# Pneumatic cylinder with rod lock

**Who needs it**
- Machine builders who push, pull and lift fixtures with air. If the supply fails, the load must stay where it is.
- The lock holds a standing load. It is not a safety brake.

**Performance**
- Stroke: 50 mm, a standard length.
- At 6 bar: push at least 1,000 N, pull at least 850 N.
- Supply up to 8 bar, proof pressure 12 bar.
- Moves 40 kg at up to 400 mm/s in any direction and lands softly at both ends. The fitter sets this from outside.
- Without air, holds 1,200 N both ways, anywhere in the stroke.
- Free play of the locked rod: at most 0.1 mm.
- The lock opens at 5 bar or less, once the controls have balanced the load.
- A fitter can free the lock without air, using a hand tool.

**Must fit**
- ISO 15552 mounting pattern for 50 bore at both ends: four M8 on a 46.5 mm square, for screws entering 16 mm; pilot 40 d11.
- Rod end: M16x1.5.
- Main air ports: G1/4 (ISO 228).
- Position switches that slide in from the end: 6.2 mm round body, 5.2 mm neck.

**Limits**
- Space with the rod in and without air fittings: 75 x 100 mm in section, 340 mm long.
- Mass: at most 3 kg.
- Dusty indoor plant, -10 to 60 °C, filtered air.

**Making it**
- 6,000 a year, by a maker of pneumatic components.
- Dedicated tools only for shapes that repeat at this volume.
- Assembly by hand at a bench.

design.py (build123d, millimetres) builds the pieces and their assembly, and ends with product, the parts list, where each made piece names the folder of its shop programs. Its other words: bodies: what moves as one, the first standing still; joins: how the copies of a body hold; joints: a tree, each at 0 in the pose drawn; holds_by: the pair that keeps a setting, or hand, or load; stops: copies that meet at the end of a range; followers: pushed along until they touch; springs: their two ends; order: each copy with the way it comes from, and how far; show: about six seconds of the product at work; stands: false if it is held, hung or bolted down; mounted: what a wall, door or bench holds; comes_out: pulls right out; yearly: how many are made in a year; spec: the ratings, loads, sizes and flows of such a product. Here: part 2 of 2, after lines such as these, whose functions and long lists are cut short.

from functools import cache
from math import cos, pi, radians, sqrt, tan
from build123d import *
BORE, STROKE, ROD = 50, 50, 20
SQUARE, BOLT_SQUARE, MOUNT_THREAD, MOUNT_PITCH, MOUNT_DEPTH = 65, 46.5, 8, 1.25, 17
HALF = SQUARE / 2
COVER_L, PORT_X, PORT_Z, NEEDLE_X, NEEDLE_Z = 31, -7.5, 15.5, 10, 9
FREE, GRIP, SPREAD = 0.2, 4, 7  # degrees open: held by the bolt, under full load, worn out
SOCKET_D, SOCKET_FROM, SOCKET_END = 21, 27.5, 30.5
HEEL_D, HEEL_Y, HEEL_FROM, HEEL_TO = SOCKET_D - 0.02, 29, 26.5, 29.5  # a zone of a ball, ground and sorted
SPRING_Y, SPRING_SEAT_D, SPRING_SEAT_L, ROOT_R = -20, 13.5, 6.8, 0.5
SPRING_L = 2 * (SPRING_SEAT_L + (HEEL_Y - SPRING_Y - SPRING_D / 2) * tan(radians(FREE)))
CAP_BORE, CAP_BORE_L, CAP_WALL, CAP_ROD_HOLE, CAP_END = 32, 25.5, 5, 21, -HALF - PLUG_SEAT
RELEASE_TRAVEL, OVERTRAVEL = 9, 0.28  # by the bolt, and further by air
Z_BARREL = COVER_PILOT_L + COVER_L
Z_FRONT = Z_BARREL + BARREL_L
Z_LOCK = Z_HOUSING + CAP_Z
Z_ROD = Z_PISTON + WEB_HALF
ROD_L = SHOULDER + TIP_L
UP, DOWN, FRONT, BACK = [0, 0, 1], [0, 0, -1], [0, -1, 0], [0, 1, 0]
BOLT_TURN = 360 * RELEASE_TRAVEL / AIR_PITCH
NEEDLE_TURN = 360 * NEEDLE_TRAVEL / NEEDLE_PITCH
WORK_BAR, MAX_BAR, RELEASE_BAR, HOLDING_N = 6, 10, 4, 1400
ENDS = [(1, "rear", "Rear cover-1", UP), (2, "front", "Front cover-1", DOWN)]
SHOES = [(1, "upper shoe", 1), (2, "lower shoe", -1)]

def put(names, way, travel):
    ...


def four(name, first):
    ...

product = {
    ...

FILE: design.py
    "stops": [
        {"joint": "stroke", "at": 0, "between": ["Bumper-1", "Rear cover-1"]},
        {"joint": "stroke", "at": STROKE, "between": ["Bumper-2", "Front cover-1"]},
        {"joint": "release bolt", "at": 0, "between": ["Release bolt-1", "Cap-1"]},
        {"joint": "release", "at": -OVERTRAVEL, "between": ["Release piston-1", "Lock shoe-1"]},
        {"joint": "release", "at": RELEASE_TRAVEL, "between": ["Release piston-1", "Cap-1"]},
        *[{"joint": name, "at": GRIP - FREE, "between": [f"Lock shoe-{n}", "Rod-1"]} for n, name, _ in SHOES],
        *[{"joint": f"{end} needle", "at": at, "between": [f"Cushion needle-{n}", other]} for n, end, host, _ in ENDS
          for at, other in ((-NEEDLE_TURN, host), (NEEDLE_TURN, f"Needle retainer-{n}"))],
    ],
    # The spring returns the piston through the shoes; in service, air takes the place of the bolt
    "followers": [{"joint": "release", "between": ["Release piston-1", "Release bolt-1"], "toward": 1},
                  *[{"joint": name, "between": [f"Lock shoe-{n}", "Release piston-1"], "toward": 1} for n, name, _ in SHOES]],
    "springs": [{"copy": "Lock spring-1", "from": ["lower shoe", [0, SPRING_Y, Z_LOCK - SPRING_L / 2]],
                 "to": ["upper shoe", [0, SPRING_Y, Z_LOCK + SPRING_L / 2]]}],
    "order": [
        *[{"group": f"{end} end", "steps": [
            {"put": [host]},
            *([put("Bush-1", DOWN, 60), put("Rod seal-1", UP, 15)] if end == "front" else []),
            put(f"Cushion seal-{n}", inward, 15), put(f"Cover O-ring-{n}", inward, 15),
            {"group": f"{end} needle", "steps": [{"put": [f"Cushion needle-{n}"]}, put(f"Needle O-ring-{n}", FRONT, 10)]},
            put(f"@{end} needle", FRONT, 30), put(f"Needle retainer-{n}", FRONT, 10)]} for n, end, host, inward in ENDS],
        {"group": "piston and rod", "steps": [
            {"put": ["Piston-1"]}, put("Magnet-1", BACK, 30), put("Magnet-2", FRONT, 30), put("Wear ring-1", DOWN, 45),
            put("Piston seal-1", UP, 40), put("Bumper-1", DOWN, 35), put("Bumper-2", UP, 35),
            put("Centre O-ring-1", UP, 35), put("Rod-1", UP, 35), put("Piston bolt-1", DOWN, 75)]},
        {"group": "cartridge", "steps": [
            {"put": ["Cap-1"]},
            {"group": "release piston", "steps": [{"put": ["Release piston-1"]}, put("Release seal-1", FRONT, 10)]},
            put("@release piston", BACK, 70),
            # A dummy rod through cap and shoes lines them up, until the bolt holds them shut
            {"group": "shoes", "steps": [{"put": ["Lock shoe-2"]}, put("Lock spring-1", UP, 20), put("Lock shoe-1", UP, 20)]},
            put("@shoes", BACK, 70), put("Heel plug-1", BACK, 15),
            {"group": "release bolt", "steps": [{"put": ["Release bolt-1"]}, put("Bolt seal-1", BACK, 20)]},
            put("@release bolt", FRONT, 20)]},
        {"group": "plate", "steps": [{"put": ["Front plate-1"]}, put("Bush-2", DOWN, 20), put("Wiper-1", UP, 10)]},
        {"group": "lock", "steps": [
            {"put": ["Lock housing-1"]}, put("@cartridge", FRONT, 70), put("Vent filter-1", BACK, 10),
            put("@plate", UP, 15), put(four("Plate screw", 1), UP, 20)]},
        {"put": ["@rear end"]}, put("Barrel-1", UP, 15), put(four("Cover screw", 1), DOWN, 55),
        put("@piston and rod", UP, 120), put("@front end", UP, 190), put(four("Cover screw", 5), UP, 55),
        put("@lock", UP, 155), put(four("Lock screw", 1), UP, 110),
        put("Rod nut-1", UP, 30), put("Label-1", FRONT, 15),
    ],
    "show": [{"move": {"stroke": STROKE}, "seconds": 1.3}, {"move": {"release bolt": BOLT_TURN}, "seconds": 1.7},
             {"move": {"release bolt": 0}, "seconds": 1.7}, {"move": {"stroke": 0}, "seconds": 1.3}],
    "stands": False,
    "mounted": ["Rear cover-1"],  # or by the front plate
    "spec": {
        "size": [SQUARE, None, Z_ROD + ROD_L], "grams": 2700,
        "mates": [["Rear cover-1", "ISO cylinder 50"], ["Front plate-1", "ISO cylinder front 50"],
                  ["Rod-1", "rod thread M16x1.5"], ["Rear cover-1", "G1/4 port"], ["Front cover-1", "G1/4 port"],
                  ["Cap-1", "M5"]],
        "work": [{"drive": "stroke", "by": "fluid", "out": "stroke", "travel": STROKE, "newtons": 1100,
                  "rated": round(WORK_BAR / 10 * pi * BORE ** 2 / 4)},
                 {"drive": "release bolt", "by": "hand", "out": "release", "travel": RELEASE_TRAVEL},
                 {"drive": "release", "by": "fluid", "out": "upper shoe", "travel": GRIP - FREE,
                  "rated": round(RELEASE_BAR / 10 * pi * CAP_BORE ** 2 / 4)}],
        "loads": [{"in": "Barrel-1", "bar": MAX_BAR}, {"in": "Cap-1", "bar": MAX_BAR},
                  {"on": "Rod-1", "newtons": HOLDING_N, "way": DOWN},
                  # what a locked shoe's heel passes on to the housing
                  {"on": "Heel plug-1", "newtons": HOLDING_N, "way": UP, "at": [0, HEEL_Y, Z_LOCK + SOCKET_D / 2]}],
        "flows": [{"of": "air", "bar": MAX_BAR, "in": [PORT_X, 2 - HALF, z], "out": [0, 18, room],
                   "open": {"stroke": STROKE / 2}, "bore": 6}
                  for z, room in ((Z_BARREL - PORT_Z, Z_BARREL + 15), (Z_FRONT + PORT_Z, Z_FRONT - 15))],
    },
}
